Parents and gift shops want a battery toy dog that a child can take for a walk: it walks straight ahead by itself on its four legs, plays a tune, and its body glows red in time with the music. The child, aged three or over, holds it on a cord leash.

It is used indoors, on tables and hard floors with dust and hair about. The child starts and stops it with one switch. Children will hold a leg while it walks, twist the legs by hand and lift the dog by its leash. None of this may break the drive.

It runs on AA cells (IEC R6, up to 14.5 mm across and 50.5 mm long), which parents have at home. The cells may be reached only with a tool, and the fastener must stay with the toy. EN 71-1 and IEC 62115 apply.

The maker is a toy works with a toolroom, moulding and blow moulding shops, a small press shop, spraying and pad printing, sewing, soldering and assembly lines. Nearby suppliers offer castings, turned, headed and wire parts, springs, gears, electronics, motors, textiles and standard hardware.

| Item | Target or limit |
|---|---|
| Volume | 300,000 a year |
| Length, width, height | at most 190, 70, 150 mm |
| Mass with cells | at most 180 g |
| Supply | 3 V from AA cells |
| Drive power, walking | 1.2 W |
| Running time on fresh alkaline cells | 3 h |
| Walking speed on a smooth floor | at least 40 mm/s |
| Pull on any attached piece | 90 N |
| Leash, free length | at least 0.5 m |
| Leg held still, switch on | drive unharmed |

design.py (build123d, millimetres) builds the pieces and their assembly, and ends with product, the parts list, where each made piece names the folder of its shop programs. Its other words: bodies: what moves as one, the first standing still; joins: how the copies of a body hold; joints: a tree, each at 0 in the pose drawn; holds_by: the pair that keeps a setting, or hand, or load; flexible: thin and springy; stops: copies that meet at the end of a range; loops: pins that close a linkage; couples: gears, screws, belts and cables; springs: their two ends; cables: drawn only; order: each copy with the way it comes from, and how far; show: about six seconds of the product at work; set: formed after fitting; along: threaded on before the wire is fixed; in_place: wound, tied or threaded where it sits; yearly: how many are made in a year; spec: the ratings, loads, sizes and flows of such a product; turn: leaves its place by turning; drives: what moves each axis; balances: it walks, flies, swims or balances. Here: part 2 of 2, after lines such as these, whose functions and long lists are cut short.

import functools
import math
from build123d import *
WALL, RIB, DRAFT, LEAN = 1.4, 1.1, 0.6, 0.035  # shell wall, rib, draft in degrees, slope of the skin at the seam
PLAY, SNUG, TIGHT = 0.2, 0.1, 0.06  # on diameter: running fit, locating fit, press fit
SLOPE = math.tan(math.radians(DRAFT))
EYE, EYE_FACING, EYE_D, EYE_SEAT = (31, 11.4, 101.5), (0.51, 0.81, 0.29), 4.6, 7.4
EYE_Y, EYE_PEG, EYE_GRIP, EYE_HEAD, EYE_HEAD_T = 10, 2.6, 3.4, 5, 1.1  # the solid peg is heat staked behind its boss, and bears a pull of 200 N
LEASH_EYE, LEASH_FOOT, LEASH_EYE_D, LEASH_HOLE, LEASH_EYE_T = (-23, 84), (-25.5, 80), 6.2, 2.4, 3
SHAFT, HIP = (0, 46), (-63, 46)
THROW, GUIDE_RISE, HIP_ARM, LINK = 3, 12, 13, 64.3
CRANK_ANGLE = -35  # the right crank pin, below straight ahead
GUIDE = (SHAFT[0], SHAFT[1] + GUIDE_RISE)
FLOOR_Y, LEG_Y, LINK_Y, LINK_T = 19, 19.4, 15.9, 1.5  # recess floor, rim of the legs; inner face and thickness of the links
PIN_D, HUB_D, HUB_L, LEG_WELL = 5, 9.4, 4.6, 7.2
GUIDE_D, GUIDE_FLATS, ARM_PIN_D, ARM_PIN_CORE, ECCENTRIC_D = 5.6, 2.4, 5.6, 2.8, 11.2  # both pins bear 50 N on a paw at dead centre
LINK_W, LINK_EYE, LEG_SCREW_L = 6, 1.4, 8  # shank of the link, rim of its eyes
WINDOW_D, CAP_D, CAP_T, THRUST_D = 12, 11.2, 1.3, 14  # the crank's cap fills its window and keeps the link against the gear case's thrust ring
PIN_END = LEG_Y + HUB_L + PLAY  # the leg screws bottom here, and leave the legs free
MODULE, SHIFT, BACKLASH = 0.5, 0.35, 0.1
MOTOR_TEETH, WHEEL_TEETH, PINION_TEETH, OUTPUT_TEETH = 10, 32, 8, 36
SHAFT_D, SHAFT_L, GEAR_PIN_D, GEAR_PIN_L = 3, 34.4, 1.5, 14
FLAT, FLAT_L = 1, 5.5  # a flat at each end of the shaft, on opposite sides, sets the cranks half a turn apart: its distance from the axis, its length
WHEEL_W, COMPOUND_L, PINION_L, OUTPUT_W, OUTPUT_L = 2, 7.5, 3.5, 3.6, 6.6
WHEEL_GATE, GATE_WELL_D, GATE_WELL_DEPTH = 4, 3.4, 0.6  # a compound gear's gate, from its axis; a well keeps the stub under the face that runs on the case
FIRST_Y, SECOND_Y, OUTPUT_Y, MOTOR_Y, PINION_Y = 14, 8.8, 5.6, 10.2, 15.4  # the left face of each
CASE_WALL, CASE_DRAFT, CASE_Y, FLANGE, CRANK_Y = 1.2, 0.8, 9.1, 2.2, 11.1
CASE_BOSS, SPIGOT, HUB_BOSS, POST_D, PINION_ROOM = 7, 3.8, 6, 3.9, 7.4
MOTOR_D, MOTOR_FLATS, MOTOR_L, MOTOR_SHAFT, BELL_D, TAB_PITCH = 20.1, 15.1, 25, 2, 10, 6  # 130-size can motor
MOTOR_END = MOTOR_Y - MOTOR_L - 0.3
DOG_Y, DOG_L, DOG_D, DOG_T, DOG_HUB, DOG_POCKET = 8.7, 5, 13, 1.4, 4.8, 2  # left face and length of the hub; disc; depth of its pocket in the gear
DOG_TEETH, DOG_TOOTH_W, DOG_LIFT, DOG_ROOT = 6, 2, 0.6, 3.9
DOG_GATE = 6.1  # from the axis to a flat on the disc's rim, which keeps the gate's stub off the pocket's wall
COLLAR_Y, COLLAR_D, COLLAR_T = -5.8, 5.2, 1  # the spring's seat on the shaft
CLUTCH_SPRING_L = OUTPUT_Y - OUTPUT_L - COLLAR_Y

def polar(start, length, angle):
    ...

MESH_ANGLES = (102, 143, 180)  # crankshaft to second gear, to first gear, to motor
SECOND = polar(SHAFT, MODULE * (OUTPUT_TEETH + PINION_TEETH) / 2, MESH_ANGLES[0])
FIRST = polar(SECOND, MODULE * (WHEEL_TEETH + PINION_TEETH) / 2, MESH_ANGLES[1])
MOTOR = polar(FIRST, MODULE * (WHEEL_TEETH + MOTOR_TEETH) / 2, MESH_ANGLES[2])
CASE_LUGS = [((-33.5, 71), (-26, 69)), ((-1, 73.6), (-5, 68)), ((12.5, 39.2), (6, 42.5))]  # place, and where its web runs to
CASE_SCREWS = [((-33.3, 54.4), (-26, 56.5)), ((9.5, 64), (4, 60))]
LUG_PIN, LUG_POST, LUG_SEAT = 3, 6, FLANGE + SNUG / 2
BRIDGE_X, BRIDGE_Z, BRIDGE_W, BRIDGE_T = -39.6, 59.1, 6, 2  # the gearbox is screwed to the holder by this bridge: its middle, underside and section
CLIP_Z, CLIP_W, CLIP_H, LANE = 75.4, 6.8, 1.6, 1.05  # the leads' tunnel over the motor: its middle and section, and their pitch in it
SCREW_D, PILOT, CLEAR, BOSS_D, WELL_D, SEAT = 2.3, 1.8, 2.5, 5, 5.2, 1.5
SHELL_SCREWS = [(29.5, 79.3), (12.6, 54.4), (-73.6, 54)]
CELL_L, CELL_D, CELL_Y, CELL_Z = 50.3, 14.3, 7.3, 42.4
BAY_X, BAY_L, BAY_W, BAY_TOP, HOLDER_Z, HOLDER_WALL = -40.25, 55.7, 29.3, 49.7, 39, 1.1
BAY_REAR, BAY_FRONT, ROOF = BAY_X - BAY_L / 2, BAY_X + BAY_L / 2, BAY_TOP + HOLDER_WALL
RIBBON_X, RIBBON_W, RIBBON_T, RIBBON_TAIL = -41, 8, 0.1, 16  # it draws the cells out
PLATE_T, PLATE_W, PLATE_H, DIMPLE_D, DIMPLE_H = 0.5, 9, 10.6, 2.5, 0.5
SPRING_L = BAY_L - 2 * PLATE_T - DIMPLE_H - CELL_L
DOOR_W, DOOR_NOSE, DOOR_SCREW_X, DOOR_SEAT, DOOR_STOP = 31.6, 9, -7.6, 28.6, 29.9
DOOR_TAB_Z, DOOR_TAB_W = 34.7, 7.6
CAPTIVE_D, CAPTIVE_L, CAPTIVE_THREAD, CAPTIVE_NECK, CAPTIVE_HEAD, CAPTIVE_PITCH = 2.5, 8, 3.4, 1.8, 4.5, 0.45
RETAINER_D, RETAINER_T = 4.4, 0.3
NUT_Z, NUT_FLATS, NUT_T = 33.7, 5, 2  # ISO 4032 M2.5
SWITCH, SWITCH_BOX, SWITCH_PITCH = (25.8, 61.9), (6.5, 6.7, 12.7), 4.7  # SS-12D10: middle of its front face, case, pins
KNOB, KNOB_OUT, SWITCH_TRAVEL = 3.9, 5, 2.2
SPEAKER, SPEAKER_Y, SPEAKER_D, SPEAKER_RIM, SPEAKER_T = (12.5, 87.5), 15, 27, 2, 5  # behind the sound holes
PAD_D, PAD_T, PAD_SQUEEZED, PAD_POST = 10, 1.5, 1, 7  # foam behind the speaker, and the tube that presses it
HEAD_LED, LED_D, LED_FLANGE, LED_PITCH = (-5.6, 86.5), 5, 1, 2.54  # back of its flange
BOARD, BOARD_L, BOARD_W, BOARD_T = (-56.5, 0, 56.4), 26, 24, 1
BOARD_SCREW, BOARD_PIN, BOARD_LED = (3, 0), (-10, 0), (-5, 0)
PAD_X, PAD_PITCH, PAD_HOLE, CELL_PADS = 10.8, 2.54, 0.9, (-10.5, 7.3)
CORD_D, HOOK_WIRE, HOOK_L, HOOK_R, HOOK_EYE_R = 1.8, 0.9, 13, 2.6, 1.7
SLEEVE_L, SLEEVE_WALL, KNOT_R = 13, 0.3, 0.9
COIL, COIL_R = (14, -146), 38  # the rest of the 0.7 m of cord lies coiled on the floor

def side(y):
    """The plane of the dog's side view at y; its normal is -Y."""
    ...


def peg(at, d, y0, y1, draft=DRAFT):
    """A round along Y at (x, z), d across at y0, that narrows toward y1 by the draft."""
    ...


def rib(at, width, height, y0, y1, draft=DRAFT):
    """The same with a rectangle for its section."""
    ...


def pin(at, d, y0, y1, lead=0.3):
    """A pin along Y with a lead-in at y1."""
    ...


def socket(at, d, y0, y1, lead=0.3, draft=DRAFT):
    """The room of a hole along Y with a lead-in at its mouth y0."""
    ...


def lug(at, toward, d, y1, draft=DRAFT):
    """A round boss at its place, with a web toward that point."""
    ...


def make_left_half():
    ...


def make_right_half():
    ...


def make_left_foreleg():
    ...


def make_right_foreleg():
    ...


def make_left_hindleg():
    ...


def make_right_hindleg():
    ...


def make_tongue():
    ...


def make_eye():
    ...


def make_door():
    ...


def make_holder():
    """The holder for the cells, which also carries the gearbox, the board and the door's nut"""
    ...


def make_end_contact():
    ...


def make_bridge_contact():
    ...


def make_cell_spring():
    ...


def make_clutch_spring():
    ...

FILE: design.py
def gear_outline(teeth, shift):
    """Involute teeth of 20 degrees, one of them centred on +X."""
    alpha = math.radians(20)
    pitch = MODULE * teeth / 2
    base, root, tip = pitch * math.cos(alpha), pitch + MODULE * (shift - 1.25), pitch + MODULE * (shift + (0.85 if shift > 0 else 1))
    thick = MODULE * (math.pi / 2 + 2 * shift * math.tan(alpha)) - BACKLASH / 2

    def half(r):
        a = math.acos(min(base / r, 1))
        return math.degrees(thick / (2 * pitch) + math.tan(alpha) - alpha - math.tan(a) + a)

    start = max(root, base)
    radii = (start, (start + tip) / 2, tip)
    with BuildSketch() as outline:
        with BuildLine():
            for k in range(teeth):
                mid = 360 * k / teeth
                for way in (-1, 1):
                    ThreePointArc(*[polar((0, 0), r, mid + way * half(r)) for r in radii])
                    if start > root:
                        Line(*[polar((0, 0), r, mid + way * half(start)) for r in (root, start)])
                Line(*[polar((0, 0), tip, mid + way * half(tip)) for way in (-1, 1)])
                Line(polar((0, 0), root, mid + half(start)), polar((0, 0), root, mid + 360 / teeth - half(start)))
        make_face()
    return outline.sketch


def tip_radius(teeth):
    return MODULE * (teeth / 2 + 1 - SHIFT)


def bore(d, length, lead=0.2):
    """A hole along Z from 0, with a lead-in at each end."""
    with BuildPart() as part:
        with BuildSketch(Plane.XZ):
            r = d / 2
            Polygon((0, 0), (r + lead, 0), (r, lead), (r, length - lead), (r + lead, length), (0, length), align=None)
        revolve(axis=Axis.Z)
    return part.part


def make_motor_pinion():
    with BuildPart() as part:
        extrude(gear_outline(MOTOR_TEETH, SHIFT), amount=PINION_L)
        add(bore(MOTOR_SHAFT - 0.05, PINION_L), mode=Mode.SUBTRACT)
    return part.part


def make_compound_gear():
    with BuildPart() as part:
        extrude(gear_outline(WHEEL_TEETH, -SHIFT), amount=WHEEL_W)
        extrude(gear_outline(PINION_TEETH, SHIFT), amount=COMPOUND_L)
        add(bore(GEAR_PIN_D + 0.15, COMPOUND_L, 0.1), mode=Mode.SUBTRACT)
        with BuildSketch():
            with Locations((WHEEL_GATE, 0)):
                Circle(GATE_WELL_D / 2)
        extrude(amount=GATE_WELL_DEPTH, taper=30, mode=Mode.SUBTRACT)
    return part.part


def dog_teeth(z, width, height, r0, r1):
    """Radial V teeth with flanks of 45 degrees, which rise from z between those radii."""
    with BuildPart() as part:
        with BuildSketch(*[Plane.YZ.rotated((0, 0, 360 * k / DOG_TEETH)).offset(r0) for k in range(DOG_TEETH)]):
            with Locations((0, z)):
                Trapezoid(width, height, 45, align=(Align.CENTER, Align.MIN))
        extrude(amount=r1 - r0)
    return part.part


def make_output_gear():
    """It runs free on the shaft; the grooves in its pocket take the dog's teeth"""
    with BuildPart() as part:
        extrude(gear_outline(OUTPUT_TEETH, -SHIFT), amount=OUTPUT_W)
        Cone(2.9, 2.7, OUTPUT_L, align=(Align.CENTER, Align.CENTER, Align.MIN))
        with BuildSketch():
            Circle(DOG_D / 2 + 0.4)
        extrude(amount=DOG_POCKET, taper=3, mode=Mode.SUBTRACT)
        add(dog_teeth(DOG_POCKET, DOG_TOOTH_W - 2 * SNUG, DOG_LIFT + SNUG, DOG_ROOT - 0.3, DOG_D / 2 + SNUG), mode=Mode.SUBTRACT)
        add(Pos(0, 0, DOG_POCKET) * bore(SHAFT_D + 0.15, OUTPUT_L - DOG_POCKET), mode=Mode.SUBTRACT)
    return part.part


def make_clutch_dog():
    """Z runs from the hub's end toward the gear"""
    up = (Align.CENTER, Align.CENTER, Align.MIN)
    with BuildPart() as part:
        Cone(DOG_HUB / 2 - DOG_L * SLOPE, DOG_HUB / 2, DOG_L, align=up)
        with Locations((0, 0, DOG_L - DOG_T)):
            Cylinder(DOG_D / 2, DOG_T, align=up)
        split(bisect_by=side(DOG_GATE))
        add(dog_teeth(DOG_L, DOG_TOOTH_W, DOG_LIFT + SNUG, DOG_ROOT, DOG_D / 2 - PLAY))
        add(bore(SHAFT_D - TIGHT, DOG_L), mode=Mode.SUBTRACT)
    return part.part


def make_crankshaft():
    """Z runs to the left. Knurled under the clutch dog"""
    with BuildPart() as part:
        Cylinder(SHAFT_D / 2, SHAFT_L)
        chamfer(part.edges().filter_by(GeomType.CIRCLE), 0.3)
        with Locations((0, 0, COLLAR_Y - COLLAR_T / 2)):
            Cylinder(COLLAR_D / 2, COLLAR_T)
        fillet(part.edges().filter_by(GeomType.CIRCLE).group_by(SortBy.RADIUS)[-1], 0.2)
        with Locations(*[(way * (FLAT + SHAFT_D / 2), 0, way * SHAFT_L / 2) for way in (1, -1)]):
            Box(SHAFT_D, SHAFT_D, 2 * FLAT_L, mode=Mode.SUBTRACT)
    return part.part


def crank_bore():
    """A D bore for the shaft's end, with its flat toward the crank pin. It starts round, and a ramp leads the flat in."""
    depth, flat = SHAFT_L / 2 - CRANK_Y, FLAT - TIGHT / 2
    start = depth - FLAT_L + PLAY
    with BuildPart() as part:
        add(bore(SHAFT_D - TIGHT, depth + 1, 0.3))
        with BuildSketch(Plane.XZ):
            Polygon((SHAFT_D, depth + 1), (-SHAFT_D, depth + 1), (-SHAFT_D, depth), (flat, depth), (flat, start + 0.6), (flat + 0.6, start), (SHAFT_D, start), align=None)
        extrude(amount=SHAFT_D, both=True, mode=Mode.SUBTRACT)
    return part.part


def make_crank():
    """Z runs outward from the hub's inner face. The link goes over the hub onto an eccentric, so that the shaft can reach through to the foreleg's pin"""
    face, end, up = LINK_Y - CRANK_Y, PIN_END - CRANK_Y, (Align.CENTER, Align.CENTER, Align.MIN)
    top, hub = face + LINK_T, ECCENTRIC_D / 2 - THROW
    with BuildPart() as part:
        with Locations((0, 0, top + PLAY)):  # the cap
            Cylinder(CAP_D / 2, CAP_T, rotation=(0, 0, 180), align=up)
        chamfer(part.edges().sort_by(Axis.Z)[-1], 0.5)
        with BuildSketch(Plane.XY.offset(top)):
            Circle(CAP_D / 2)
            with Locations((THROW, 0)):
                Circle(ECCENTRIC_D / 2, mode=Mode.INTERSECT)
        extrude(amount=PLAY)
        with Locations((THROW, 0, face)):
            Cylinder(ECCENTRIC_D / 2, LINK_T, align=up)
        Cone(hub - 0.1, hub - 0.05, face, align=up)
        with Locations((THROW, 0, face - CAP_T)):  # a boss closes the screw's hole
            Cone(2, 2.1, CAP_T, align=up)
        with Locations((THROW, 0, top)):
            Cone(PIN_D / 2, PIN_D / 2 - (end - top) * SLOPE, end - top, align=up)
        chamfer(part.edges().sort_by(Axis.Z)[-1], 0.3)
        with Locations((THROW, 0, end)):
            CounterSinkHole(PILOT / 2, PILOT / 2 + 0.2, LEG_SCREW_L + 0.5, 90)
        add(crank_bore(), mode=Mode.SUBTRACT)
    return part.part


def make_link():
    eyes = ((0, ECCENTRIC_D), (LINK, ARM_PIN_D))
    with BuildPart() as part:
        with BuildSketch() as flat:
            with Locations((LINK / 2, 0)):
                Rectangle(LINK, LINK_W)
            for x, d in eyes:
                with Locations((x, 0)):
                    Circle(d / 2 + LINK_EYE)
            fillet(flat.vertices().filter_by(lambda v: abs(abs(v.Y) - LINK_W / 2) < 0.01), 3)
        extrude(amount=LINK_T)
        for x, d in eyes:
            add(Pos(x, 0) * bore(d + PLAY, LINK_T), mode=Mode.SUBTRACT)
    return part.part


def motor_pocket(more, y0, y1):
    """The section of the motor can, flats upright, larger by more at y1 and opening toward y0."""
    grow = 2 * (more + abs(y1 - y0) * math.tan(math.radians(CASE_DRAFT)))
    return peg(MOTOR, MOTOR_D + grow, y0, y1, CASE_DRAFT) & rib(MOTOR, MOTOR_FLATS + grow, 2 * MOTOR_D, y0, y1, CASE_DRAFT)


def gear_room(at, teeth, more, y1):
    return peg(at, 2 * (tip_radius(teeth) + 0.4 + more + abs(y1) * math.tan(math.radians(CASE_DRAFT))), 0, y1, CASE_DRAFT)


def case_body(way, wall):
    """The chambers of the left (1) or right (-1) gear case, grown by wall"""
    first = FIRST_Y + 0.3 if way > 0 else -CASE_Y
    with BuildPart() as part:
        add([gear_room(SHAFT, OUTPUT_TEETH, wall, way * (CASE_Y + wall)), gear_room(SECOND, WHEEL_TEETH, wall, way * (CASE_Y + wall))])
        add([gear_room(FIRST, WHEEL_TEETH, wall, first + way * wall), motor_pocket(PLAY / 2 + wall, 0, (MOTOR_Y if way > 0 else MOTOR_END) + way * wall)])
        if way > 0:
            add(peg(MOTOR, PINION_ROOM + 2 * wall, 0, first + wall, CASE_DRAFT))
    return part.part


def case_fittings(way):
    """What both gear cases carry outside: half of the bridge with its web, half of the clip for the leads, and the link's thrust ring"""
    web = lug((BRIDGE_X + BRIDGE_W + 0.5, BRIDGE_Z - 1), (MOTOR[0] - MOTOR_FLATS / 2, BRIDGE_Z - 1), BOSS_D + 0.4, way * FLANGE)
    bridge = [rib((x, BRIDGE_Z + BRIDGE_T / 2), BRIDGE_W, BRIDGE_T, 0, way * y) for x, y in ((BRIDGE_X, FLOOR_Y - 0.4), (BRIDGE_X + BRIDGE_W - 1, 5))]
    clip = rib((MOTOR[0], CLIP_Z - 0.3), 4, CLIP_H + 2 * CASE_WALL + 0.6, 0, way * (CLIP_W / 2 + CASE_WALL))
    rim, foot = way * (LINK_Y - PLAY), way * (CASE_Y + 0.5)
    return [web, *bridge, clip, peg(SHAFT, THRUST_D, rim, foot, -DRAFT).cut(peg(SHAFT, THRUST_D - 2 * RIB, rim, foot))]


def case_notches(way):
    """Open at the flange: the hole for the bridge's screw and spigot, the tunnel for the leads, and the gap through which they are pressed in."""
    hole = [Solid.make_cylinder(d / 2, top + 1, Plane((BRIDGE_X, 0, BRIDGE_Z - 1))) for d, top in ((CLEAR, BRIDGE_T + 1), (SPIGOT + SNUG, 1))]
    return [*hole, rib((MOTOR[0], CLIP_Z), 5, CLIP_H, 0, way * CLIP_W / 2), rib((MOTOR[0], CLIP_Z + CLIP_H), 5, 2 * CLIP_H, 0, way * LANE / 2)]


def make_left_case():
    top = FIRST_Y + 0.3 + CASE_WALL
    with BuildPart() as part:
        add([case_body(1, CASE_WALL), *case_fittings(1)])
        add([lug(at, toward, BOSS_D + 0.6, FLANGE) for at, toward in CASE_LUGS + CASE_SCREWS])
        add([peg(at, 2 * SCREW_D, 1, CASE_BOSS).fuse(lug(at, toward, RIB, CASE_BOSS - 1), pin(at, SPIGOT, 0, -0.9, 0.2)) for at, toward in CASE_SCREWS])
        add([peg(SHAFT, HUB_BOSS, CASE_Y, CRANK_Y - PLAY), peg(SECOND, POST_D, CASE_Y, SECOND_Y + 3.8)])
        add([case_body(1, 0), peg(MOTOR, PINION_ROOM - 0.4, FIRST_Y, top), *case_notches(1)], mode=Mode.SUBTRACT)
        add(peg(FIRST, POST_D, FIRST_Y + SNUG, FIRST_Y + 3.2))
        add(socket(SHAFT, SHAFT_D + PLAY, CASE_Y, CRANK_Y - PLAY, 0.2), mode=Mode.SUBTRACT)
        add([socket(at, GEAR_PIN_D + 0.04, y, gear_pin_end(face), 0.15, draft=0) for at, y, face in ((FIRST, FIRST_Y + SNUG, FIRST_Y), (SECOND, CASE_Y, SECOND_Y))], mode=Mode.SUBTRACT)
        add([socket(at, LUG_PIN + PLAY + 0.04, FLANGE, 0) for at, _ in CASE_LUGS] + [socket(at, PILOT + 0.05, -0.9, CASE_BOSS, 0.15) for at, _ in CASE_SCREWS], mode=Mode.SUBTRACT)
    return part.part


def cradle_windows():
    """A window for the motor's terminals; above and below its end bell the cradle is cut back, to clear the shell and the link."""
    above, below = [rib((MOTOR[0], MOTOR[1] + way * (BELL_D + 1.3)), 2 * MOTOR_D, BELL_D, MOTOR_END - 3, MOTOR_END + 2.5, CASE_DRAFT) for way in (1, -1)]
    return rib((MOTOR[0] - MOTOR_FLATS / 2 - 1.4, MOTOR[1]), 4.8, TAB_PITCH + 3.4, 1, MOTOR_END + 0.5, CASE_DRAFT), above, below.rotate(Axis((MOTOR[0], 0, MOTOR[1]), (0, 1, 0)), 4)


def make_right_case():
    with BuildPart() as part:
        add(case_body(-1, CASE_WALL).cut(*cradle_windows()))
        add(case_fittings(-1))
        add([lug(at, toward, BOSS_D + 0.6, -FLANGE) for at, toward in CASE_LUGS + CASE_SCREWS])
        add([case_body(-1, 0), peg(MOTOR, BELL_D + 0.3, MOTOR_END + 1, MOTOR_END - 2), cradle_windows()[0], *case_notches(-1)], mode=Mode.SUBTRACT)
        add([peg(SHAFT, HUB_BOSS, -CASE_Y - 0.5, y) for y in (2 - CASE_Y, PLAY - CRANK_Y)])
        add(socket(SHAFT, SHAFT_D + PLAY + 0.04, 2 - CASE_Y, PLAY - CRANK_Y, 0.2), mode=Mode.SUBTRACT)
        for at, left_face in ((FIRST, FIRST_Y), (SECOND, SECOND_Y)):  # posts carry the gear pins
            top = left_face - COMPOUND_L - PLAY
            add(peg(at, POST_D, -CASE_Y - 0.5, top))
            add(socket(at, GEAR_PIN_D + SNUG, top, gear_pin_end(left_face) - GEAR_PIN_L - PLAY, 0.2), mode=Mode.SUBTRACT)
        add([socket(at, LUG_PIN + PLAY, 0, -FLANGE) for at, _ in CASE_LUGS], mode=Mode.SUBTRACT)
        add([peg(at, d, 0, y) for at, _ in CASE_SCREWS for d, y in ((SPIGOT + SNUG, -1), (CLEAR, -FLANGE))], mode=Mode.SUBTRACT)
    return part.part


def gear_pin_end(left_face):
    return left_face + (2.2 if left_face == FIRST_Y else 2.8)


def board_pads():
    """The wire pads along the board's front edge, from right to left."""
    names = ["LED anode", "LED cathode", "Motor minus", "Motor plus", "Switch out", "Switch in", "Speaker plus", "Speaker minus"]
    return {name: (PAD_X, (k - 3.5) * PAD_PITCH) for k, name in enumerate(names)}


def make_board():
    with BuildPart() as part:
        with BuildSketch():
            RectangleRounded(BOARD_L, BOARD_W, 1.5)
            for at, d in ((BOARD_SCREW, CLEAR), (BOARD_PIN, 2 + SNUG)):
                with Locations(at):
                    Circle(d / 2, mode=Mode.SUBTRACT)
            with Locations(*board_pads().values(), *[(CELL_PADS[0], way * CELL_PADS[1]) for way in (1, -1)], *[(BOARD_LED[0], way * LED_PITCH / 2) for way in (1, -1)]):
                Circle(PAD_HOLE / 2, mode=Mode.SUBTRACT)
        extrude(amount=BOARD_T)
    return part.part


# Bought parts
def turned(*profile):
    with BuildPart() as part:
        with BuildSketch(Plane.XZ):
            Polygon(*profile, align=None)
        revolve(axis=Axis.Z)
    return part.part


def cross_recessed(height, *profile):
    """A screw of that profile, with a cross in the top of its head."""
    with BuildPart() as part:
        add(turned(*profile, (1.45, height), (0, height)))
        with Locations((0, 0, height)):
            Box(2.4, 0.55, 2, mode=Mode.SUBTRACT)
            Box(0.55, 2.4, 2, mode=Mode.SUBTRACT)
    return part.part


def tapping_screw(length, flange=0):
    r, head = SCREW_D / 2, [(flange / 2, 0), (flange / 2, 0.6), (2.1, 0.6)] if flange else [(2.2, 0)]
    return cross_recessed(1.9, (0, -length), (0.25, -length), (r, 1.84 - length), (r, 0), *head, (head[-1][0], 1.1))


def make_door_screw():
    r, neck, waist = CAPTIVE_D / 2, CAPTIVE_NECK / 2, CAPTIVE_THREAD - CAPTIVE_L
    return cross_recessed(1.7, (0, -CAPTIVE_L), (r - 0.3, -CAPTIVE_L), (r, 0.3 - CAPTIVE_L), (r, waist), (neck, waist), (neck, 0), (CAPTIVE_HEAD / 2, 0), (CAPTIVE_HEAD / 2, 0.9))


def make_retainer():
    r = (CAPTIVE_NECK + SNUG) / 2
    return turned((r, 0), (RETAINER_D / 2, 0), (RETAINER_D / 2, RETAINER_T), (r, RETAINER_T))


def make_nut():
    with BuildPart() as part:
        with BuildSketch():
            RegularPolygon(NUT_FLATS / 2, 6, major_radius=False)
        extrude(amount=NUT_T)
        r, corner, edge = CAPTIVE_D / 2, NUT_FLATS / 2 + 0.5, 0.4
        add(turned((r, 0), (NUT_FLATS / 2, 0), (corner, edge), (corner, NUT_T - edge), (NUT_FLATS / 2, NUT_T), (r, NUT_T)), mode=Mode.INTERSECT)
    return part.part


def make_ribbon():
    """Glued to the left wall of the bay, it runs over both cells and round the right one; its tail lies under them"""
    wall, roof, r = BAY_W / 2 - RIBBON_T / 2, BAY_TOP - RIBBON_T / 2, BAY_W / 2 - RIBBON_T / 2 - CELL_Y
    with BuildPart() as part:
        with BuildSketch(Plane.YZ.offset(RIBBON_X)):
            with BuildLine():
                FilletPolyline((wall + 0.09, HOLDER_Z + 1), (wall, roof), (-wall, roof), (-wall, CELL_Z), radius=1)
                RadiusArc((-wall, CELL_Z), (-CELL_Y, CELL_Z - r), -r)
                Line((-CELL_Y, CELL_Z - r), (RIBBON_TAIL - CELL_Y, CELL_Z - r))
            trace(line_width=RIBBON_T)
        extrude(amount=RIBBON_W / 2, both=True)
    return part.part


def make_cell():
    r = CELL_D / 2
    return turned((0, 0), (r - 0.4, 0), (r, 0.5), (r, 48.6), (r - 0.4, 49.1), (2.55, 49.1), (2.55, CELL_L), (0, CELL_L))


def make_gear_pin():
    r = GEAR_PIN_D / 2
    return turned((0, 0), (r - 0.15, 0), (r, 0.15), (r, GEAR_PIN_L - 0.15), (r - 0.15, GEAR_PIN_L), (0, GEAR_PIN_L))


def make_motor_can():
    """Z runs along the shaft from the front face; the terminals stand on the flat at -X."""
    with BuildPart() as part:
        with BuildSketch():
            Circle(MOTOR_D / 2)
            Rectangle(MOTOR_FLATS, MOTOR_D, mode=Mode.INTERSECT)
        extrude(amount=-MOTOR_L)
        add(turned((0, -MOTOR_L - 2), (BELL_D / 2, -MOTOR_L - 2), (BELL_D / 2, -1), (3, -1), (3, 1.6), (0, 1.6)))
        with Locations(*[(-MOTOR_FLATS / 2 - 1.5, way * TAB_PITCH / 2, 2 - MOTOR_L) for way in (1, -1)]):
            Box(3.4, 1.8, 0.4)
        with Locations((0, 0, 1.6)):
            Hole(MOTOR_SHAFT / 2 + 0.02, MOTOR_L + 2.6)
    return part.part


def make_motor_shaft():
    r = MOTOR_SHAFT / 2
    return turned((0, -MOTOR_L - 0.95), (r, -MOTOR_L - 0.95), (r, 9.3), (r - 0.2, 9.5), (0, 9.5))


def make_capacitor():
    """A ceramic disc; its leads end on Z = 0."""
    with BuildPart() as part:
        with Locations((0, 0, 4.6)):
            Cylinder(2.1, 1.6, rotation=(0, 90, 0))
        fillet(part.edges().filter_by(GeomType.CIRCLE), 0.6)
        for way in (1, -1):
            add(Solid.make_loft([Wire.make_circle(0.25, Plane((0, way * y, z))) for y, z in ((TAB_PITCH / 2, 0), (0.8, 4))]))
    return part.part


def make_led():
    with BuildPart() as part:
        add(turned((0, 0), (2.9, 0), (2.9, LED_FLANGE), (LED_D / 2, LED_FLANGE), (LED_D / 2, 6.1), (0, 6.1)))
        with Locations((0, 0, 6.1)):
            Sphere(LED_D / 2, arc_size1=0, align=(Align.CENTER, Align.CENTER, Align.MIN))
        with Locations(*[(way * LED_PITCH / 2, 0, -2) for way in (1, -1)]):
            Box(0.5, 0.5, 4)
    return part.part


def make_speaker():
    """Its face lies on Z = 0; two solder pads stand on the back of its frame."""
    r = SPEAKER_D / 2
    with BuildPart() as part:
        add(turned((0, 0.6), (4, 1.1), (r - 1.6, 0.4), (r - 1.5, 0), (r, 0), (r, SPEAKER_RIM), (r - 2, SPEAKER_RIM), (r - 2.5, 2.6), (7, 2.6), (7, SPEAKER_T), (0, SPEAKER_T)))
        with Locations(*[(*polar((0, 0), 9, a), 2.8) for a in (200, 225)]):
            Cylinder(1, 0.6)
    return part.part


def make_pad():
    return turned((0, 0), (PAD_D / 2, 0), (PAD_D / 2, PAD_T), (0, PAD_T))


def make_switch_case():
    deep, wide, tall = SWITCH_BOX
    with BuildPart() as part:
        Box(deep, wide, tall, align=(Align.MAX, Align.CENTER, Align.CENTER))
        Box(deep - 2, KNOB + 0.06, KNOB + SWITCH_TRAVEL, align=(Align.MAX, Align.CENTER, Align.CENTER), mode=Mode.SUBTRACT)
        with Locations((-2.2, 0, 0)):
            Box(2.06, KNOB + 1.26, KNOB + SWITCH_TRAVEL + 2, mode=Mode.SUBTRACT)
        with Locations(*[(-deep - 1.7, 0, k * SWITCH_PITCH) for k in (-1, 0, 1)]):
            Box(3.6, 1.4, 0.6)
    return part.part


def make_switch_knob():
    with BuildPart() as part:
        Box(KNOB_OUT, KNOB, KNOB, align=(Align.MIN, Align.CENTER, Align.CENTER))
        chamfer(part.faces().sort_by(Axis.X)[-1].edges(), 0.3)
        Box(1.5, KNOB, KNOB, align=(Align.MAX, Align.CENTER, Align.CENTER))
        with Locations((-2.2, 0, 0)):
            Box(2, KNOB + 1.2, KNOB + 1.6)
    return part.part


def make_hook():
    """A lanyard snap hook of wire, in the XY plane: the bight about the origin, the cord's eye toward +X."""
    with BuildPart() as part:
        with BuildLine() as wire:
            waist, eye = HOOK_L - 1.5, HOOK_L + HOOK_EYE_R
            bight = CenterArc((0, 0), HOOK_R, 80, 200)
            Spline(bight @ 1, (waist, -0.55), (eye, -HOOK_EYE_R), tangents=(bight % 1, (1, 0)))
            CenterArc((eye, 0), HOOK_EYE_R, -90, 180)
            Spline((eye, HOOK_EYE_R), (waist, 0.55), bight @ 0, tangents=((-1, 0), bight % 0))
        with BuildSketch(Plane(bight @ 0, z_dir=bight % 0)):
            Circle(HOOK_WIRE / 2)
        sweep(path=wire.wire())
    return part.part


def make_sleeve():
    with BuildPart() as part:
        with BuildSketch():
            SlotOverall(2 * (CORD_D + SLEEVE_WALL), CORD_D + 2 * SLEEVE_WALL)
            SlotOverall(2 * CORD_D, CORD_D, mode=Mode.SUBTRACT)
        extrude(amount=SLEEVE_L / 2, both=True)
    return part.part


STANCE = Rot(0, 0, -90)


def spot(at, y=0):
    return [at[0], y, at[1]]


def facing(way, at, y, angle=0):
    """Places a piece with its Z along +Y (way 1) or -Y (way -1), and its X at that angle in the side view."""
    return Pos(*spot(at, y)) * Rot(0, -angle, 0) * Rot(-90 * way, 0, 0)


def bearing(a, b):
    return math.degrees(math.atan2(b[1] - a[1], b[0] - a[0]))


def meshed(angle, teeth, other_teeth, toward):
    """The angle of a gear that meshes with one at that angle, from which it lies in the direction toward."""
    return toward + 180 + ((toward - angle) * teeth + 180) / other_teeth


def arm_pin(crank_pin):
    """Where the link holds the hind leg."""
    d = math.dist(HIP, crank_pin)
    return polar(HIP, HIP_ARM, bearing(HIP, crank_pin) + math.degrees(math.acos((HIP_ARM**2 + d * d - LINK**2) / (2 * HIP_ARM * d))))


SIDES = {"left": 1, "right": -1}
PHASE = {-1: CRANK_ANGLE, 1: CRANK_ANGLE + 180}
CRANK_PIN = {way: polar(SHAFT, THROW, angle) for way, angle in PHASE.items()}
ARM_PIN = {way: arm_pin(at) for way, at in CRANK_PIN.items()}
SECOND_ANGLE = meshed(0, OUTPUT_TEETH, PINION_TEETH, MESH_ANGLES[0])
FIRST_ANGLE = meshed(SECOND_ANGLE, WHEEL_TEETH, PINION_TEETH, MESH_ANGLES[1])
MOTOR_ANGLE = meshed(FIRST_ANGLE, WHEEL_TEETH, MOTOR_TEETH, MESH_ANGLES[2])
RATIOS = (OUTPUT_TEETH / PINION_TEETH, WHEEL_TEETH / PINION_TEETH, WHEEL_TEETH / MOTOR_TEETH)
HOOK_PLACE = Pos(LEASH_EYE[0], 0, LEASH_EYE[1] + HOOK_R) * Rot(0, 0, -96) * Rot(0, 23, 0) * Rot(90, 0, 0)
SLEEVE_PLACE = Pos(-36.5, -28.5, 18.7) * Rot(-12, 8, 0)


def hung(pivot, toward, way):
    """Places a leg on its pivot with its top toward that point."""
    return Pos(*spot(pivot, way * LEG_Y)) * Rot(0, 90 - bearing(pivot, toward), 0)


def upright(x, y, way):
    """Places a contact plate with its back at x, facing that way."""
    return Plane((x, y, BAY_TOP - PLATE_H), x_dir=(0, way, 0), z_dir=(way, 0, 0)).location


def along_cell(x, y, way):
    return Pos(x, y, CELL_Z) * Rot(0, 90 * way, 0)


if __name__ == "__main__":
    long_screw, short_screw, leg_screw = tapping_screw(8), tapping_screw(6), tapping_screw(LEG_SCREW_L, flange=6.5)
    gear, gear_pin, crank, link, eye, led = make_compound_gear(), make_gear_pin(), make_crank(), make_link(), make_eye(), make_led()
    contact, spring, cell = make_end_contact(), make_cell_spring(), make_cell()
    assembly = Compound(children=[
        Location() * make_left_half(),  # Left half-1
        Location() * make_right_half(),  # Right half-1
        hung(CRANK_PIN[1], GUIDE, 1) * make_left_foreleg(),  # Left foreleg-1
        hung(CRANK_PIN[-1], GUIDE, -1) * make_right_foreleg(),  # Right foreleg-1
        hung(HIP, ARM_PIN[1], 1) * make_left_hindleg(),  # Left hindleg-1
        hung(HIP, ARM_PIN[-1], -1) * make_right_hindleg(),  # Right hindleg-1
        Location() * make_tongue(),  # Tongue-1
        *[facing(way, EYE[::2], way * EYE_Y) * eye for way in (1, -1)],  # Eye
        Location() * make_door(),  # Battery door-1
        Location() * make_holder(),  # Battery holder-1
        *[upright(BAY_REAR, y, 1) * contact for y in (CELL_Y, -CELL_Y)],  # End contact
        upright(BAY_FRONT, 0, -1) * make_bridge_contact(),  # Bridge contact-1
        along_cell(BAY_REAR + PLATE_T, -CELL_Y, 1) * spring,  # Cell spring-1
        along_cell(BAY_FRONT - PLATE_T, CELL_Y, -1) * spring,  # Cell spring-2
        along_cell(BAY_REAR + PLATE_T + SPRING_L, -CELL_Y, 1) * cell,  # Cell-1
        along_cell(BAY_FRONT - PLATE_T - SPRING_L, CELL_Y, -1) * cell,  # Cell-2
        Location() * make_ribbon(),  # Cell ribbon-1
        Location() * make_left_case(),  # Left gear case-1
        Location() * make_right_case(),  # Right gear case-1
        facing(1, MOTOR, MOTOR_Y) * make_motor_can(),  # Motor can-1
        facing(1, MOTOR, MOTOR_Y) * make_motor_shaft(),  # Motor shaft-1
        facing(1, (MOTOR[0] - MOTOR_FLATS / 2 - 2.2, MOTOR[1]), MOTOR_Y - MOTOR_L + 2.2) * make_capacitor(),  # Capacitor-1
        facing(-1, MOTOR, PINION_Y, MOTOR_ANGLE) * make_motor_pinion(),  # Motor pinion-1
        facing(-1, FIRST, FIRST_Y, FIRST_ANGLE) * gear,  # Compound gear-1
        facing(-1, SECOND, SECOND_Y, SECOND_ANGLE) * gear,  # Compound gear-2
        *[facing(-1, at, gear_pin_end(y)) * gear_pin for at, y in ((FIRST, FIRST_Y), (SECOND, SECOND_Y))],  # Gear pin
        facing(-1, SHAFT, OUTPUT_Y) * make_output_gear(),  # Output gear-1
        facing(-1, SHAFT, DOG_Y) * make_clutch_dog(),  # Clutch dog-1
        facing(1, SHAFT, COLLAR_Y) * make_clutch_spring(),  # Clutch spring-1
        facing(1, SHAFT, 0, PHASE[1]) * make_crankshaft(),  # Crankshaft-1
        *[facing(way, SHAFT, way * CRANK_Y, PHASE[way]) * crank for way in (1, -1)],  # Crank
        *[facing(way, CRANK_PIN[way], way * LINK_Y, bearing(CRANK_PIN[way], ARM_PIN[way])) * link for way in (1, -1)],  # Link
        Pos(*BOARD) * make_board(),  # Sound board-1
        Pos(*BOARD) * Pos(*BOARD_LED, BOARD_T) * Rot(0, 0, 90) * led,  # Rump LED-1
        Pos(*spot(HEAD_LED)) * Rot(0, 90, 0) * led,  # Head LED-1
        facing(-1, SPEAKER, SPEAKER_Y) * make_speaker(),  # Speaker-1
        facing(-1, SPEAKER, SPEAKER_Y - SPEAKER_T) * make_pad(),  # Speaker pad-1
        Pos(*spot(SWITCH)) * make_switch_case(),  # Switch case-1

        Pos(SWITCH[0], 0, SWITCH[1] + SWITCH_TRAVEL / 2) * make_switch_knob(),  # Switch knob-1
        *[facing(-1, at, -SEAT) * long_screw for at in SHELL_SCREWS],  # Long screw
        *[facing(-1, at, -FLANGE) * long_screw for at, _ in CASE_SCREWS],  # Long screw
        Pos(*BOARD) * Pos(*BOARD_SCREW, BOARD_T) * short_screw,  # Short screw-1
        Pos(BRIDGE_X, 0, BRIDGE_Z + BRIDGE_T) * short_screw,  # Short screw-2
        Pos(DOOR_SCREW_X, 0, DOOR_SEAT) * Rot(180, 0, 0) * make_door_screw(),  # Door screw-1
        Pos(DOOR_SCREW_X, 0, DOOR_STOP) * make_retainer(),  # Retaining washer-1
        Pos(DOOR_SCREW_X, 0, NUT_Z) * Rot(0, 0, 30) * make_nut(),  # Door nut-1
        *[facing(way, at, way * PIN_END) * leg_screw for way in (1, -1) for at in (CRANK_PIN[way], HIP)],  # Leg screw
        HOOK_PLACE * make_hook(),  # Leash hook-1
        SLEEVE_PLACE * make_sleeve(),  # Leash sleeve-1
    ])
    assembly.locate(STANCE)


def stood(point):
    """A point or direction of the dog, as it stands."""
    return [round(v, 6) for v in (STANCE * Pos(*point)).position]


def run(d, finish, *points):
    """A cable on the frame through these points."""
    points = [Vector(*p) for p in points]
    ways = [(points[min(k + 1, len(points) - 1)] - points[max(k - 1, 0)]).normalized() for k in range(len(points))]
    return {"d": d, "finish": finish, "through": [["frame", stood(p), stood(w)] for p, w in zip(points, ways)]}


def wire(colour, pad, *points, lane=None):
    """A lead from that pad of the board; one with a lane goes forward through the clip on the gear case."""
    x, y, z = BOARD[0] + board_pads()[pad][0], board_pads()[pad][1], BOARD[2] + BOARD_T
    arch = [] if lane is None else [(x, y * 0.8, z + 9), (x + 3, (y + lane * LANE) / 2, CLIP_Z - 1.6), *[(MOTOR[0] + k, lane * LANE, CLIP_Z) for k in (-14, -4, 3)]]
    return run(0.9, colour + " plastic", (x, y, z), (x, y, z + 1.5), *arch, *points)


def on(place, *point):
    return tuple((place * Pos(*point)).position)


def through_sleeve(way):
    """The cord's way up (1) or down (-1) through the sleeve."""
    return [on(SLEEVE_PLACE, way * CORD_D / 2, 0, way * SLEEVE_L * f) for f in (-0.7, -0.5, 0.5, 0.7)]


def knot():
    """The knot at the cord's end, which keeps it from drawing through the sleeve."""
    return [on(SLEEVE_PLACE, *polar((CORD_D / 2, 0), KNOT_R, 60 * k), k * 0.3 - SLEEVE_L / 2 - 4) for k in range(10)]


def moulded(folder, material, finish):
    return {"folder": folder, "material": material, "finish": finish}


def hinge(name, parent, child, at, y=0):
    return {"name": name, "type": "hinge", "on": parent, "moves": child, "at": stood(spot(at, y)), "axis": stood(LEFT)}


def put(copies, way, travel=40):
    return {"put": copies, "from": stood(way), "travel": travel}


YELLOW = "#f4dc0c plastic"
FRONT, REAR, LEFT, RIGHT, UP, DOWN = [1, 0, 0], [-1, 0, 0], [0, 1, 0], [0, -1, 0], [0, 0, 1], [0, 0, -1]
MOTOR_NAME, SWITCH_NAME = "DC motor 130, 3 V 1 W, 8000 rpm loaded, knurled shaft", "slide switch SS-12D10, SPDT 2 A, red knob, with detent"
TAB = (MOTOR[0] - MOTOR_FLATS / 2 - 3.2, MOTOR_Y - MOTOR_L + 2)
EYE_OF_HOOK = on(HOOK_PLACE, HOOK_L + HOOK_EYE_R, 0, 0)

product = {
    "name": "Walking, glowing toy dog on a leash",
    "yearly": 300000,
    "pieces": {
        "Left half": moulded("left_half", "PP", YELLOW),
        "Right half": moulded("right_half", "PP", YELLOW),
        "Left foreleg": moulded("left_foreleg", "PP", YELLOW),
        "Right foreleg": moulded("right_foreleg", "PP", YELLOW),
        "Left hindleg": moulded("left_hindleg", "PP", YELLOW),
        "Right hindleg": moulded("right_hindleg", "PP", YELLOW),
        "Battery door": moulded("battery_door", "PP", YELLOW),
        "Tongue": moulded("tongue", "PP", "#a81420 plastic"),
        "Eye": {**moulded("eye", "ABS", "black plastic"), "set": True},
        "Battery holder": moulded("battery_holder", "ABS", "black plastic"),
        "Left gear case": moulded("left_gear_case", "ABS", "black plastic"),
        "Right gear case": moulded("right_gear_case", "ABS", "black plastic"),
        "Motor pinion": moulded("motor_pinion", "acetal (POM)", "white plastic"),
        "Compound gear": moulded("compound_gear", "acetal (POM)", "white plastic"),
        "Output gear": moulded("output_gear", "acetal (POM)", "white plastic"),
        "Clutch dog": moulded("clutch_dog", "PA6", "white plastic"),
        "Clutch spring": {"folder": "clutch_spring", "material": "spring steel", "finish": "steel"},
        "Crank": moulded("crank", "acetal (POM)", "white plastic"),
        "Link": {"folder": "link", "material": "steel DC01", "finish": "nickel"},
        "Crankshaft": {"folder": "crankshaft", "material": "steel C45", "finish": "nickel"},
        "End contact": {"folder": "end_contact", "material": "steel DC01", "finish": "nickel", "set": True},
        "Bridge contact": {"folder": "bridge_contact", "material": "steel DC01", "finish": "nickel", "set": True},
        "Cell spring": {"folder": "cell_spring", "material": "spring steel", "finish": "nickel"},
        "Sound board": {"folder": "sound_board", "material": "FR4", "finish": "green plastic"},
        "Motor can": {"bought": MOTOR_NAME, "material": "steel", "finish": "zinc steel", "grams": 16.2},
        "Motor shaft": {"bought": MOTOR_NAME, "material": "steel", "finish": "steel", "grams": 0.8},
        "Capacitor": {"bought": "ceramic disc capacitor 100 nF 50 V", "material": "ceramic", "finish": "#c8822c plastic", "grams": 0.1},
        "Switch case": {"bought": SWITCH_NAME, "material": "steel", "finish": "zinc steel", "grams": 1.3},
        "Switch knob": {"bought": SWITCH_NAME, "material": "PA6", "finish": "#c01c1c plastic", "grams": 0.1},
        "Speaker": {"bought": "mylar speaker 27 mm, 32 ohm 0.25 W", "material": "ABS", "finish": "black plastic", "grams": 5},
        "Speaker pad": {"bought": "self-adhesive EVA foam pad 10 x 1.5", "material": "foam", "finish": "black rubber", "grams": 0.02},
        "Head LED": {"bought": "LED 5", "finish": "red plastic"},
        "Rump LED": {"bought": "LED 5", "finish": "red plastic"},
        "Cell": {"bought": "CELL AA", "grams": 23},
        "Gear pin": {"bought": "ISO2338 1.5x14"},
        "Long screw": {"bought": "TAPPING 2.3x8"},
        "Short screw": {"bought": "TAPPING 2.3x6"},
        "Leg screw": {"bought": "washer-head tapping screw PWA 2.3 x 8", "material": "steel", "finish": "zinc steel", "grams": 0.45,
                      "threads": [{"male": True, "d": SCREW_D, "pitch": -1, "from": [0, 0, 0], "to": [0, 0, -LEG_SCREW_L]}]},
        "Door screw": {"bought": "captive pan head screw M2.5 x 8, necked, cross recess", "material": "steel", "finish": "zinc steel", "grams": 0.4,
                       "threads": [{"male": True, "d": CAPTIVE_D, "pitch": CAPTIVE_PITCH, "from": [0, 0, CAPTIVE_THREAD - CAPTIVE_L], "to": [0, 0, -CAPTIVE_L]}]},
        "Retaining washer": {"bought": "push-on retaining washer for captive screws M2.5", "material": "spring steel", "finish": "zinc steel", "grams": 0.03, "flexible": True},
        "Door nut": {"bought": "ISO4032 M2.5"},
        "Cell ribbon": {"bought": "polyester ribbon 8 mm, cut 75 long", "material": "fabric", "finish": "black fabric", "grams": 0.05, "flexible": True},
        "Leash hook": {"bought": "lanyard snap hook 20 mm", "material": "spring steel", "finish": "nickel", "grams": 0.3},
        "Leash sleeve": {"bought": "cord crimp sleeve 13 mm for 1.8 mm cord", "material": "steel", "finish": "nickel", "grams": 0.3},
    },
    "bodies": {
        "frame": ["Left half-1", "Right half-1"],
        "crankshaft": ["Crankshaft-1", "Output gear-1", "Clutch dog-1", "Clutch spring-1", "Crank-1", "Crank-2", "Leg screw-1", "Leg screw-3"],
        "second gear": ["Compound gear-2"],
        "first gear": ["Compound gear-1"],
        "rotor": ["Motor shaft-1", "Motor pinion-1"],
        "left foreleg": ["Left foreleg-1"], "right foreleg": ["Right foreleg-1"],
        "left hindleg": ["Left hindleg-1"], "right hindleg": ["Right hindleg-1"],
        "left link": ["Link-1"], "right link": ["Link-2"],
        "switch knob": ["Switch knob-1"],
    },
    "joins": [  # pinion and dog are pressed on knurls, the cranks on flats
        ["Motor pinion-1", "Motor shaft-1", "press"], ["Clutch dog-1", "Crankshaft-1", "press"],
        ["Crank-1", "Crankshaft-1", "press"], ["Crank-2", "Crankshaft-1", "press"],
        ["Eye-1", "Left half-1", "stake"], ["Eye-2", "Right half-1", "stake"], ["Speaker pad-1", "Speaker-1", "glue"], ["Cell ribbon-1", "Battery holder-1", "glue"],
        *[[plate, "Battery holder-1", "stake"] for plate in ("End contact-1", "End contact-2", "Bridge contact-1")],
        ["Cell spring-1", "End contact-2", "solder"], ["Cell spring-2", "Bridge contact-1", "solder"],
        ["Capacitor-1", "Motor can-1", "solder"], ["Rump LED-1", "Sound board-1", "solder"],
        ["Leash hook-1", "Left half-1", "linked"], ["Leash hook-1", "Right half-1", "linked"],
    ],
    "joints": [
        hinge("crank", "frame", "crankshaft", SHAFT),
        hinge("second gear", "frame", "second gear", SECOND, SECOND_Y - COMPOUND_L / 2),
        hinge("first gear", "frame", "first gear", FIRST, FIRST_Y - COMPOUND_L / 2),
        hinge("motor", "frame", "rotor", MOTOR),
        *[joint for name, way in SIDES.items() for joint in (
            hinge(f"{name} shoulder", "crankshaft", f"{name} foreleg", CRANK_PIN[way], way * (LEG_Y + HUB_L / 2)),
            hinge(f"{name} link", "crankshaft", f"{name} link", CRANK_PIN[way], way * (LINK_Y + LINK_T / 2)),
            hinge(f"{name} hip", "frame", f"{name} hindleg", HIP, way * (LEG_Y + HUB_L / 2)))],
        {"name": "switch", "type": "slide", "on": "frame", "moves": "switch knob", "at": stood(spot(SWITCH)), "axis": DOWN, "range": [0, SWITCH_TRAVEL],
         "holds_by": ["Switch case-1", "Switch knob-1"]},
    ],
    "stops": [{"joint": "switch", "at": at, "between": ["Switch knob-1", "Switch case-1"]} for at in (0, SWITCH_TRAVEL)],
    "loops": [loop for name, way in SIDES.items() for loop in (
        {"between": [f"{name} foreleg", "frame"], "type": "slot", "at": stood(spot(GUIDE, way * (LEG_Y + 1))), "axis": stood(LEFT),
         "along": stood(spot(polar((0, 0), 1, bearing(CRANK_PIN[way], GUIDE))))},
        {"between": [f"{name} link", f"{name} hindleg"], "at": stood(spot(ARM_PIN[way], way * (LINK_Y + LINK_T / 2))), "axis": stood(LEFT)})],
    "couples": [
        {"follows": "second gear", "drive": "crank", "ratio": -RATIOS[0], "between": ["Compound gear-2", "Output gear-1"]},
        {"follows": "first gear", "drive": "second gear", "ratio": -RATIOS[1], "between": ["Compound gear-1", "Compound gear-2"]},
        {"follows": "motor", "drive": "first gear", "ratio": -RATIOS[2], "between": ["Motor pinion-1", "Compound gear-1"]},
    ],
    # 0.6 mN m at 8000 rpm and 2.5 mN m stalled, through 57.6 : 1 at 60 %; the clutch cuts the stall's 85 mN m to 35. All bearings are plain and greased
    "drives": [{"joint": "crank", "by": ["Motor can-1", "Motor shaft-1"], "rated": 0.02, "peak": 0.035, "speed": 833, "brake": False}],
    "balances": True,
    "springs": [*[{"copy": copy, "from": ["frame", stood((x, y, CELL_Z))], "to": ["frame", stood((x + way * SPRING_L, y, CELL_Z))]}
                  for copy, x, y, way in (("Cell spring-1", BAY_REAR + PLATE_T, -CELL_Y, 1), ("Cell spring-2", BAY_FRONT - PLATE_T, CELL_Y, -1))],
                {"copy": "Clutch spring-1", "from": ["crankshaft", stood(spot(SHAFT, COLLAR_Y))], "to": ["crankshaft", stood(spot(SHAFT, COLLAR_Y + CLUTCH_SPRING_L))]}],
    # One rail: 3 V from two AA cells in series. The motor takes 0.4 A walking; a held leg slips the clutch, at 0.6 A on each tooth and less between.
    # Lamps and speaker add 0.06 A. All leads are 28 AWG, and are soldered and tried on the bench before the drive goes into the shell.
    #   cells -> red and black leads -> board -> resettable fuse, which holds 0.75 A and trips on a short
    #   fuse -> two orange leads -> chest switch, which cuts all current
    #   motor: straight on the switched rail, with a diode on the board and 100 nF on its terminals; red and black leads
    #   speaker: voice chip -> transistor -> two white leads
    #   head LED: voice chip -> 68 ohm, 19 mA on fresh cells -> yellow and blue leads; the rump LED stands on the board
    "cables": [
        *[run(0.9, colour, (BAY_REAR + 2.2, y, ROOF + 0.7), (BAY_REAR + 2.4, y, ROOF + 2), (BOARD[0] + CELL_PADS[0] - 0.3, y, BOARD[2] - 1.4), (BOARD[0] + CELL_PADS[0], y, BOARD[2]))
          for colour, y in (("red plastic", CELL_Y), ("black plastic", -CELL_Y))],
        wire("black", "Motor minus", (-43.5, -5.5, 62.6), (-36, -10.5, 62.4), (TAB[0], TAB[1], MOTOR[1] - TAB_PITCH / 2)),
        wire("red", "Motor plus", (-43.5, -3, 64.6), (-36.5, -9, 66), (TAB[0], TAB[1], MOTOR[1] + TAB_PITCH / 2)),
        wire("orange", "Switch out", (-2, -0.5, 78.6), (9.5, -1.5, 75), (14.8, -4.2, 67.5), (16.3, -3.8, 60.5), (17, -0.7, SWITCH[1] - SWITCH_PITCH), lane=-0.5),
        wire("orange", "Switch in", (-2, 1.5, 78.6), (9.5, 3, 75), (14.8, 4.6, 68.5), (16.3, 3.6, 64), (17, 0.7, SWITCH[1]), lane=0.5),
        wire("white", "Speaker plus", (-6, 4, 80), (0.5, 7, 82.5), spot(polar(SPEAKER, 9, 200), SPEAKER_Y - 3.1), lane=1.5),
        wire("white", "Speaker minus", (-6, 5.5, 78.6), (3, 7.5, 80), spot(polar(SPEAKER, 9, 225), SPEAKER_Y - 3.1), lane=2.5),
        wire("yellow", "LED anode", (-13.2, -3.6, 79), (-10.6, -2.6, 85.4), (HEAD_LED[0] - 3.4, -0.25, HEAD_LED[1] + LED_PITCH / 2), lane=-2.5),
        wire("blue", "LED cathode", (-12, -2, 78.2), (-9.6, -1.4, 82.6), (HEAD_LED[0] - 3.4, -0.25, HEAD_LED[1] - LED_PITCH / 2), lane=-1.5),
        # the leash: from its knot up through the sleeve, round the hook's eye, down through the sleeve and away on the floor
        run(CORD_D, "#d2ee6e fabric", *knot(), *through_sleeve(1)[1:],
            (-27, -25.5, 50), (-19.5, -22, 67), (-18.5, -17, 77.5), EYE_OF_HOOK, (-30, -16.5, 76.5), (-33, -21.5, 67), (-35, -24.5, 50),
            *through_sleeve(-1), (-36, -35, 4), (-28, -46, CORD_D / 2), (-8, -64, CORD_D / 2), (5, -78, CORD_D / 2),
            *[(*polar(COIL, COIL_R - k * 0.6, 43 - k * 40), CORD_D / 2) for k in range(21)]),
    ],
    "order": [
        {"group": "gearbox", "steps": [
            {"put": ["Left gear case-1"]},
            put(["Gear pin-1", "Gear pin-2"], RIGHT, 20), put(["Compound gear-1"], RIGHT, 20), put(["Compound gear-2"], RIGHT, 20),
            {"group": "crankshaft", "steps": [{"put": ["Crankshaft-1"]}, *[put([copy], LEFT, 25) for copy in ("Clutch spring-1", "Output gear-1", "Clutch dog-1")]]}, put(["@crankshaft"], RIGHT),
            {"group": "motor", "steps": [{"put": ["Motor can-1", "Motor shaft-1"]}, put(["Motor pinion-1"], LEFT, 12), put(["Capacitor-1"], REAR, 10)]}, put(["@motor"], RIGHT),
            put(["Right gear case-1"], RIGHT, 30), put(["Long screw-4", "Long screw-5"], RIGHT, 25),
            {"group": "left crank", "steps": [{"put": ["Crank-1"]}, put(["Link-1"], RIGHT, 10)]}, put(["@left crank"], LEFT, 15),
            {"group": "right crank", "steps": [{"put": ["Crank-2"]}, put(["Link-2"], LEFT, 10)]}, put(["@right crank"], RIGHT, 15)]},
        {"group": "drive", "steps": [
            {"put": ["Battery holder-1"]}, put(["End contact-1"], DOWN, 20),
            {"group": "minus contact", "steps": [{"put": ["End contact-2"]}, put(["Cell spring-1"], FRONT, 10)]}, put(["@minus contact"], DOWN, 20),
            {"group": "bridge", "steps": [{"put": ["Bridge contact-1"]}, put(["Cell spring-2"], REAR, 10)]}, put(["@bridge"], DOWN, 25),
            {"group": "board", "steps": [{"put": ["Sound board-1"]}, put(["Rump LED-1"], UP, 10)]}, put(["@board"], UP, 15), put(["Short screw-1"], UP, 20),
            put(["Cell ribbon-1"], DOWN, 20), put(["Door nut-1"], UP, 25), put(["@gearbox"], UP), put(["Short screw-2"], UP, 25)]},
        {"group": "right half", "steps": [{"put": ["Right half-1"]}, put(["Eye-2"], RIGHT, 20)]},
        {"group": "door", "steps": [{"put": ["Battery door-1"]}, put(["Door screw-1"], DOWN, 15), put(["Retaining washer-1"], UP, 10)]},
        {"put": ["Left half-1"]}, put(["Eye-1"], LEFT, 20),
        # the drive goes in with its cranks level, and brings speaker, switch and head lamp along on their leads
        put(["@drive"], RIGHT, 60), put(["Speaker-1"], RIGHT), put(["Speaker pad-1"], RIGHT),
        put(["Switch case-1", "Switch knob-1"], RIGHT, 20), put(["Head LED-1"], RIGHT, 20), put(["Tongue-1"], RIGHT, 20),
        put(["@right half"], RIGHT), put(["Long screw-1", "Long screw-2", "Long screw-3"], RIGHT),
        put(["Left foreleg-1", "Left hindleg-1"], LEFT, 20), put(["Leg screw-1", "Leg screw-2"], LEFT, 20),
        put(["Right foreleg-1", "Right hindleg-1"], RIGHT, 20), put(["Leg screw-3", "Leg screw-4"], RIGHT, 20),
        put(["Cell-1"], DOWN, 30), put(["Cell-2"], DOWN, 30),
        {"put": ["@door"], "turn": {"at": stood((BAY_REAR - 2, 0, DOOR_TAB_Z)), "axis": stood(LEFT), "angle": 12}, "path": [stood((3.5, 0, -0.75)), [0, 0, -20]]},
        {"put": ["Leash hook-1"], "in_place": "opened"}, put(["Leash sleeve-1"], RIGHT, 20),  # the leash comes made up, its sleeve crimped on the cord
    ],
    "show": [{"move": {"switch": SWITCH_TRAVEL}, "seconds": 0.6}, {"light": True, "seconds": 0.4}, {"move": {"crank": 1800}, "seconds": 4.5, "steady": True}, {"move": {"switch": 0}, "seconds": 0.5}],
    "spec": {"size": [60, 170, 130], "grams": 163, "volts": 3, "watts": 1.2, "run_hours": 3},
}
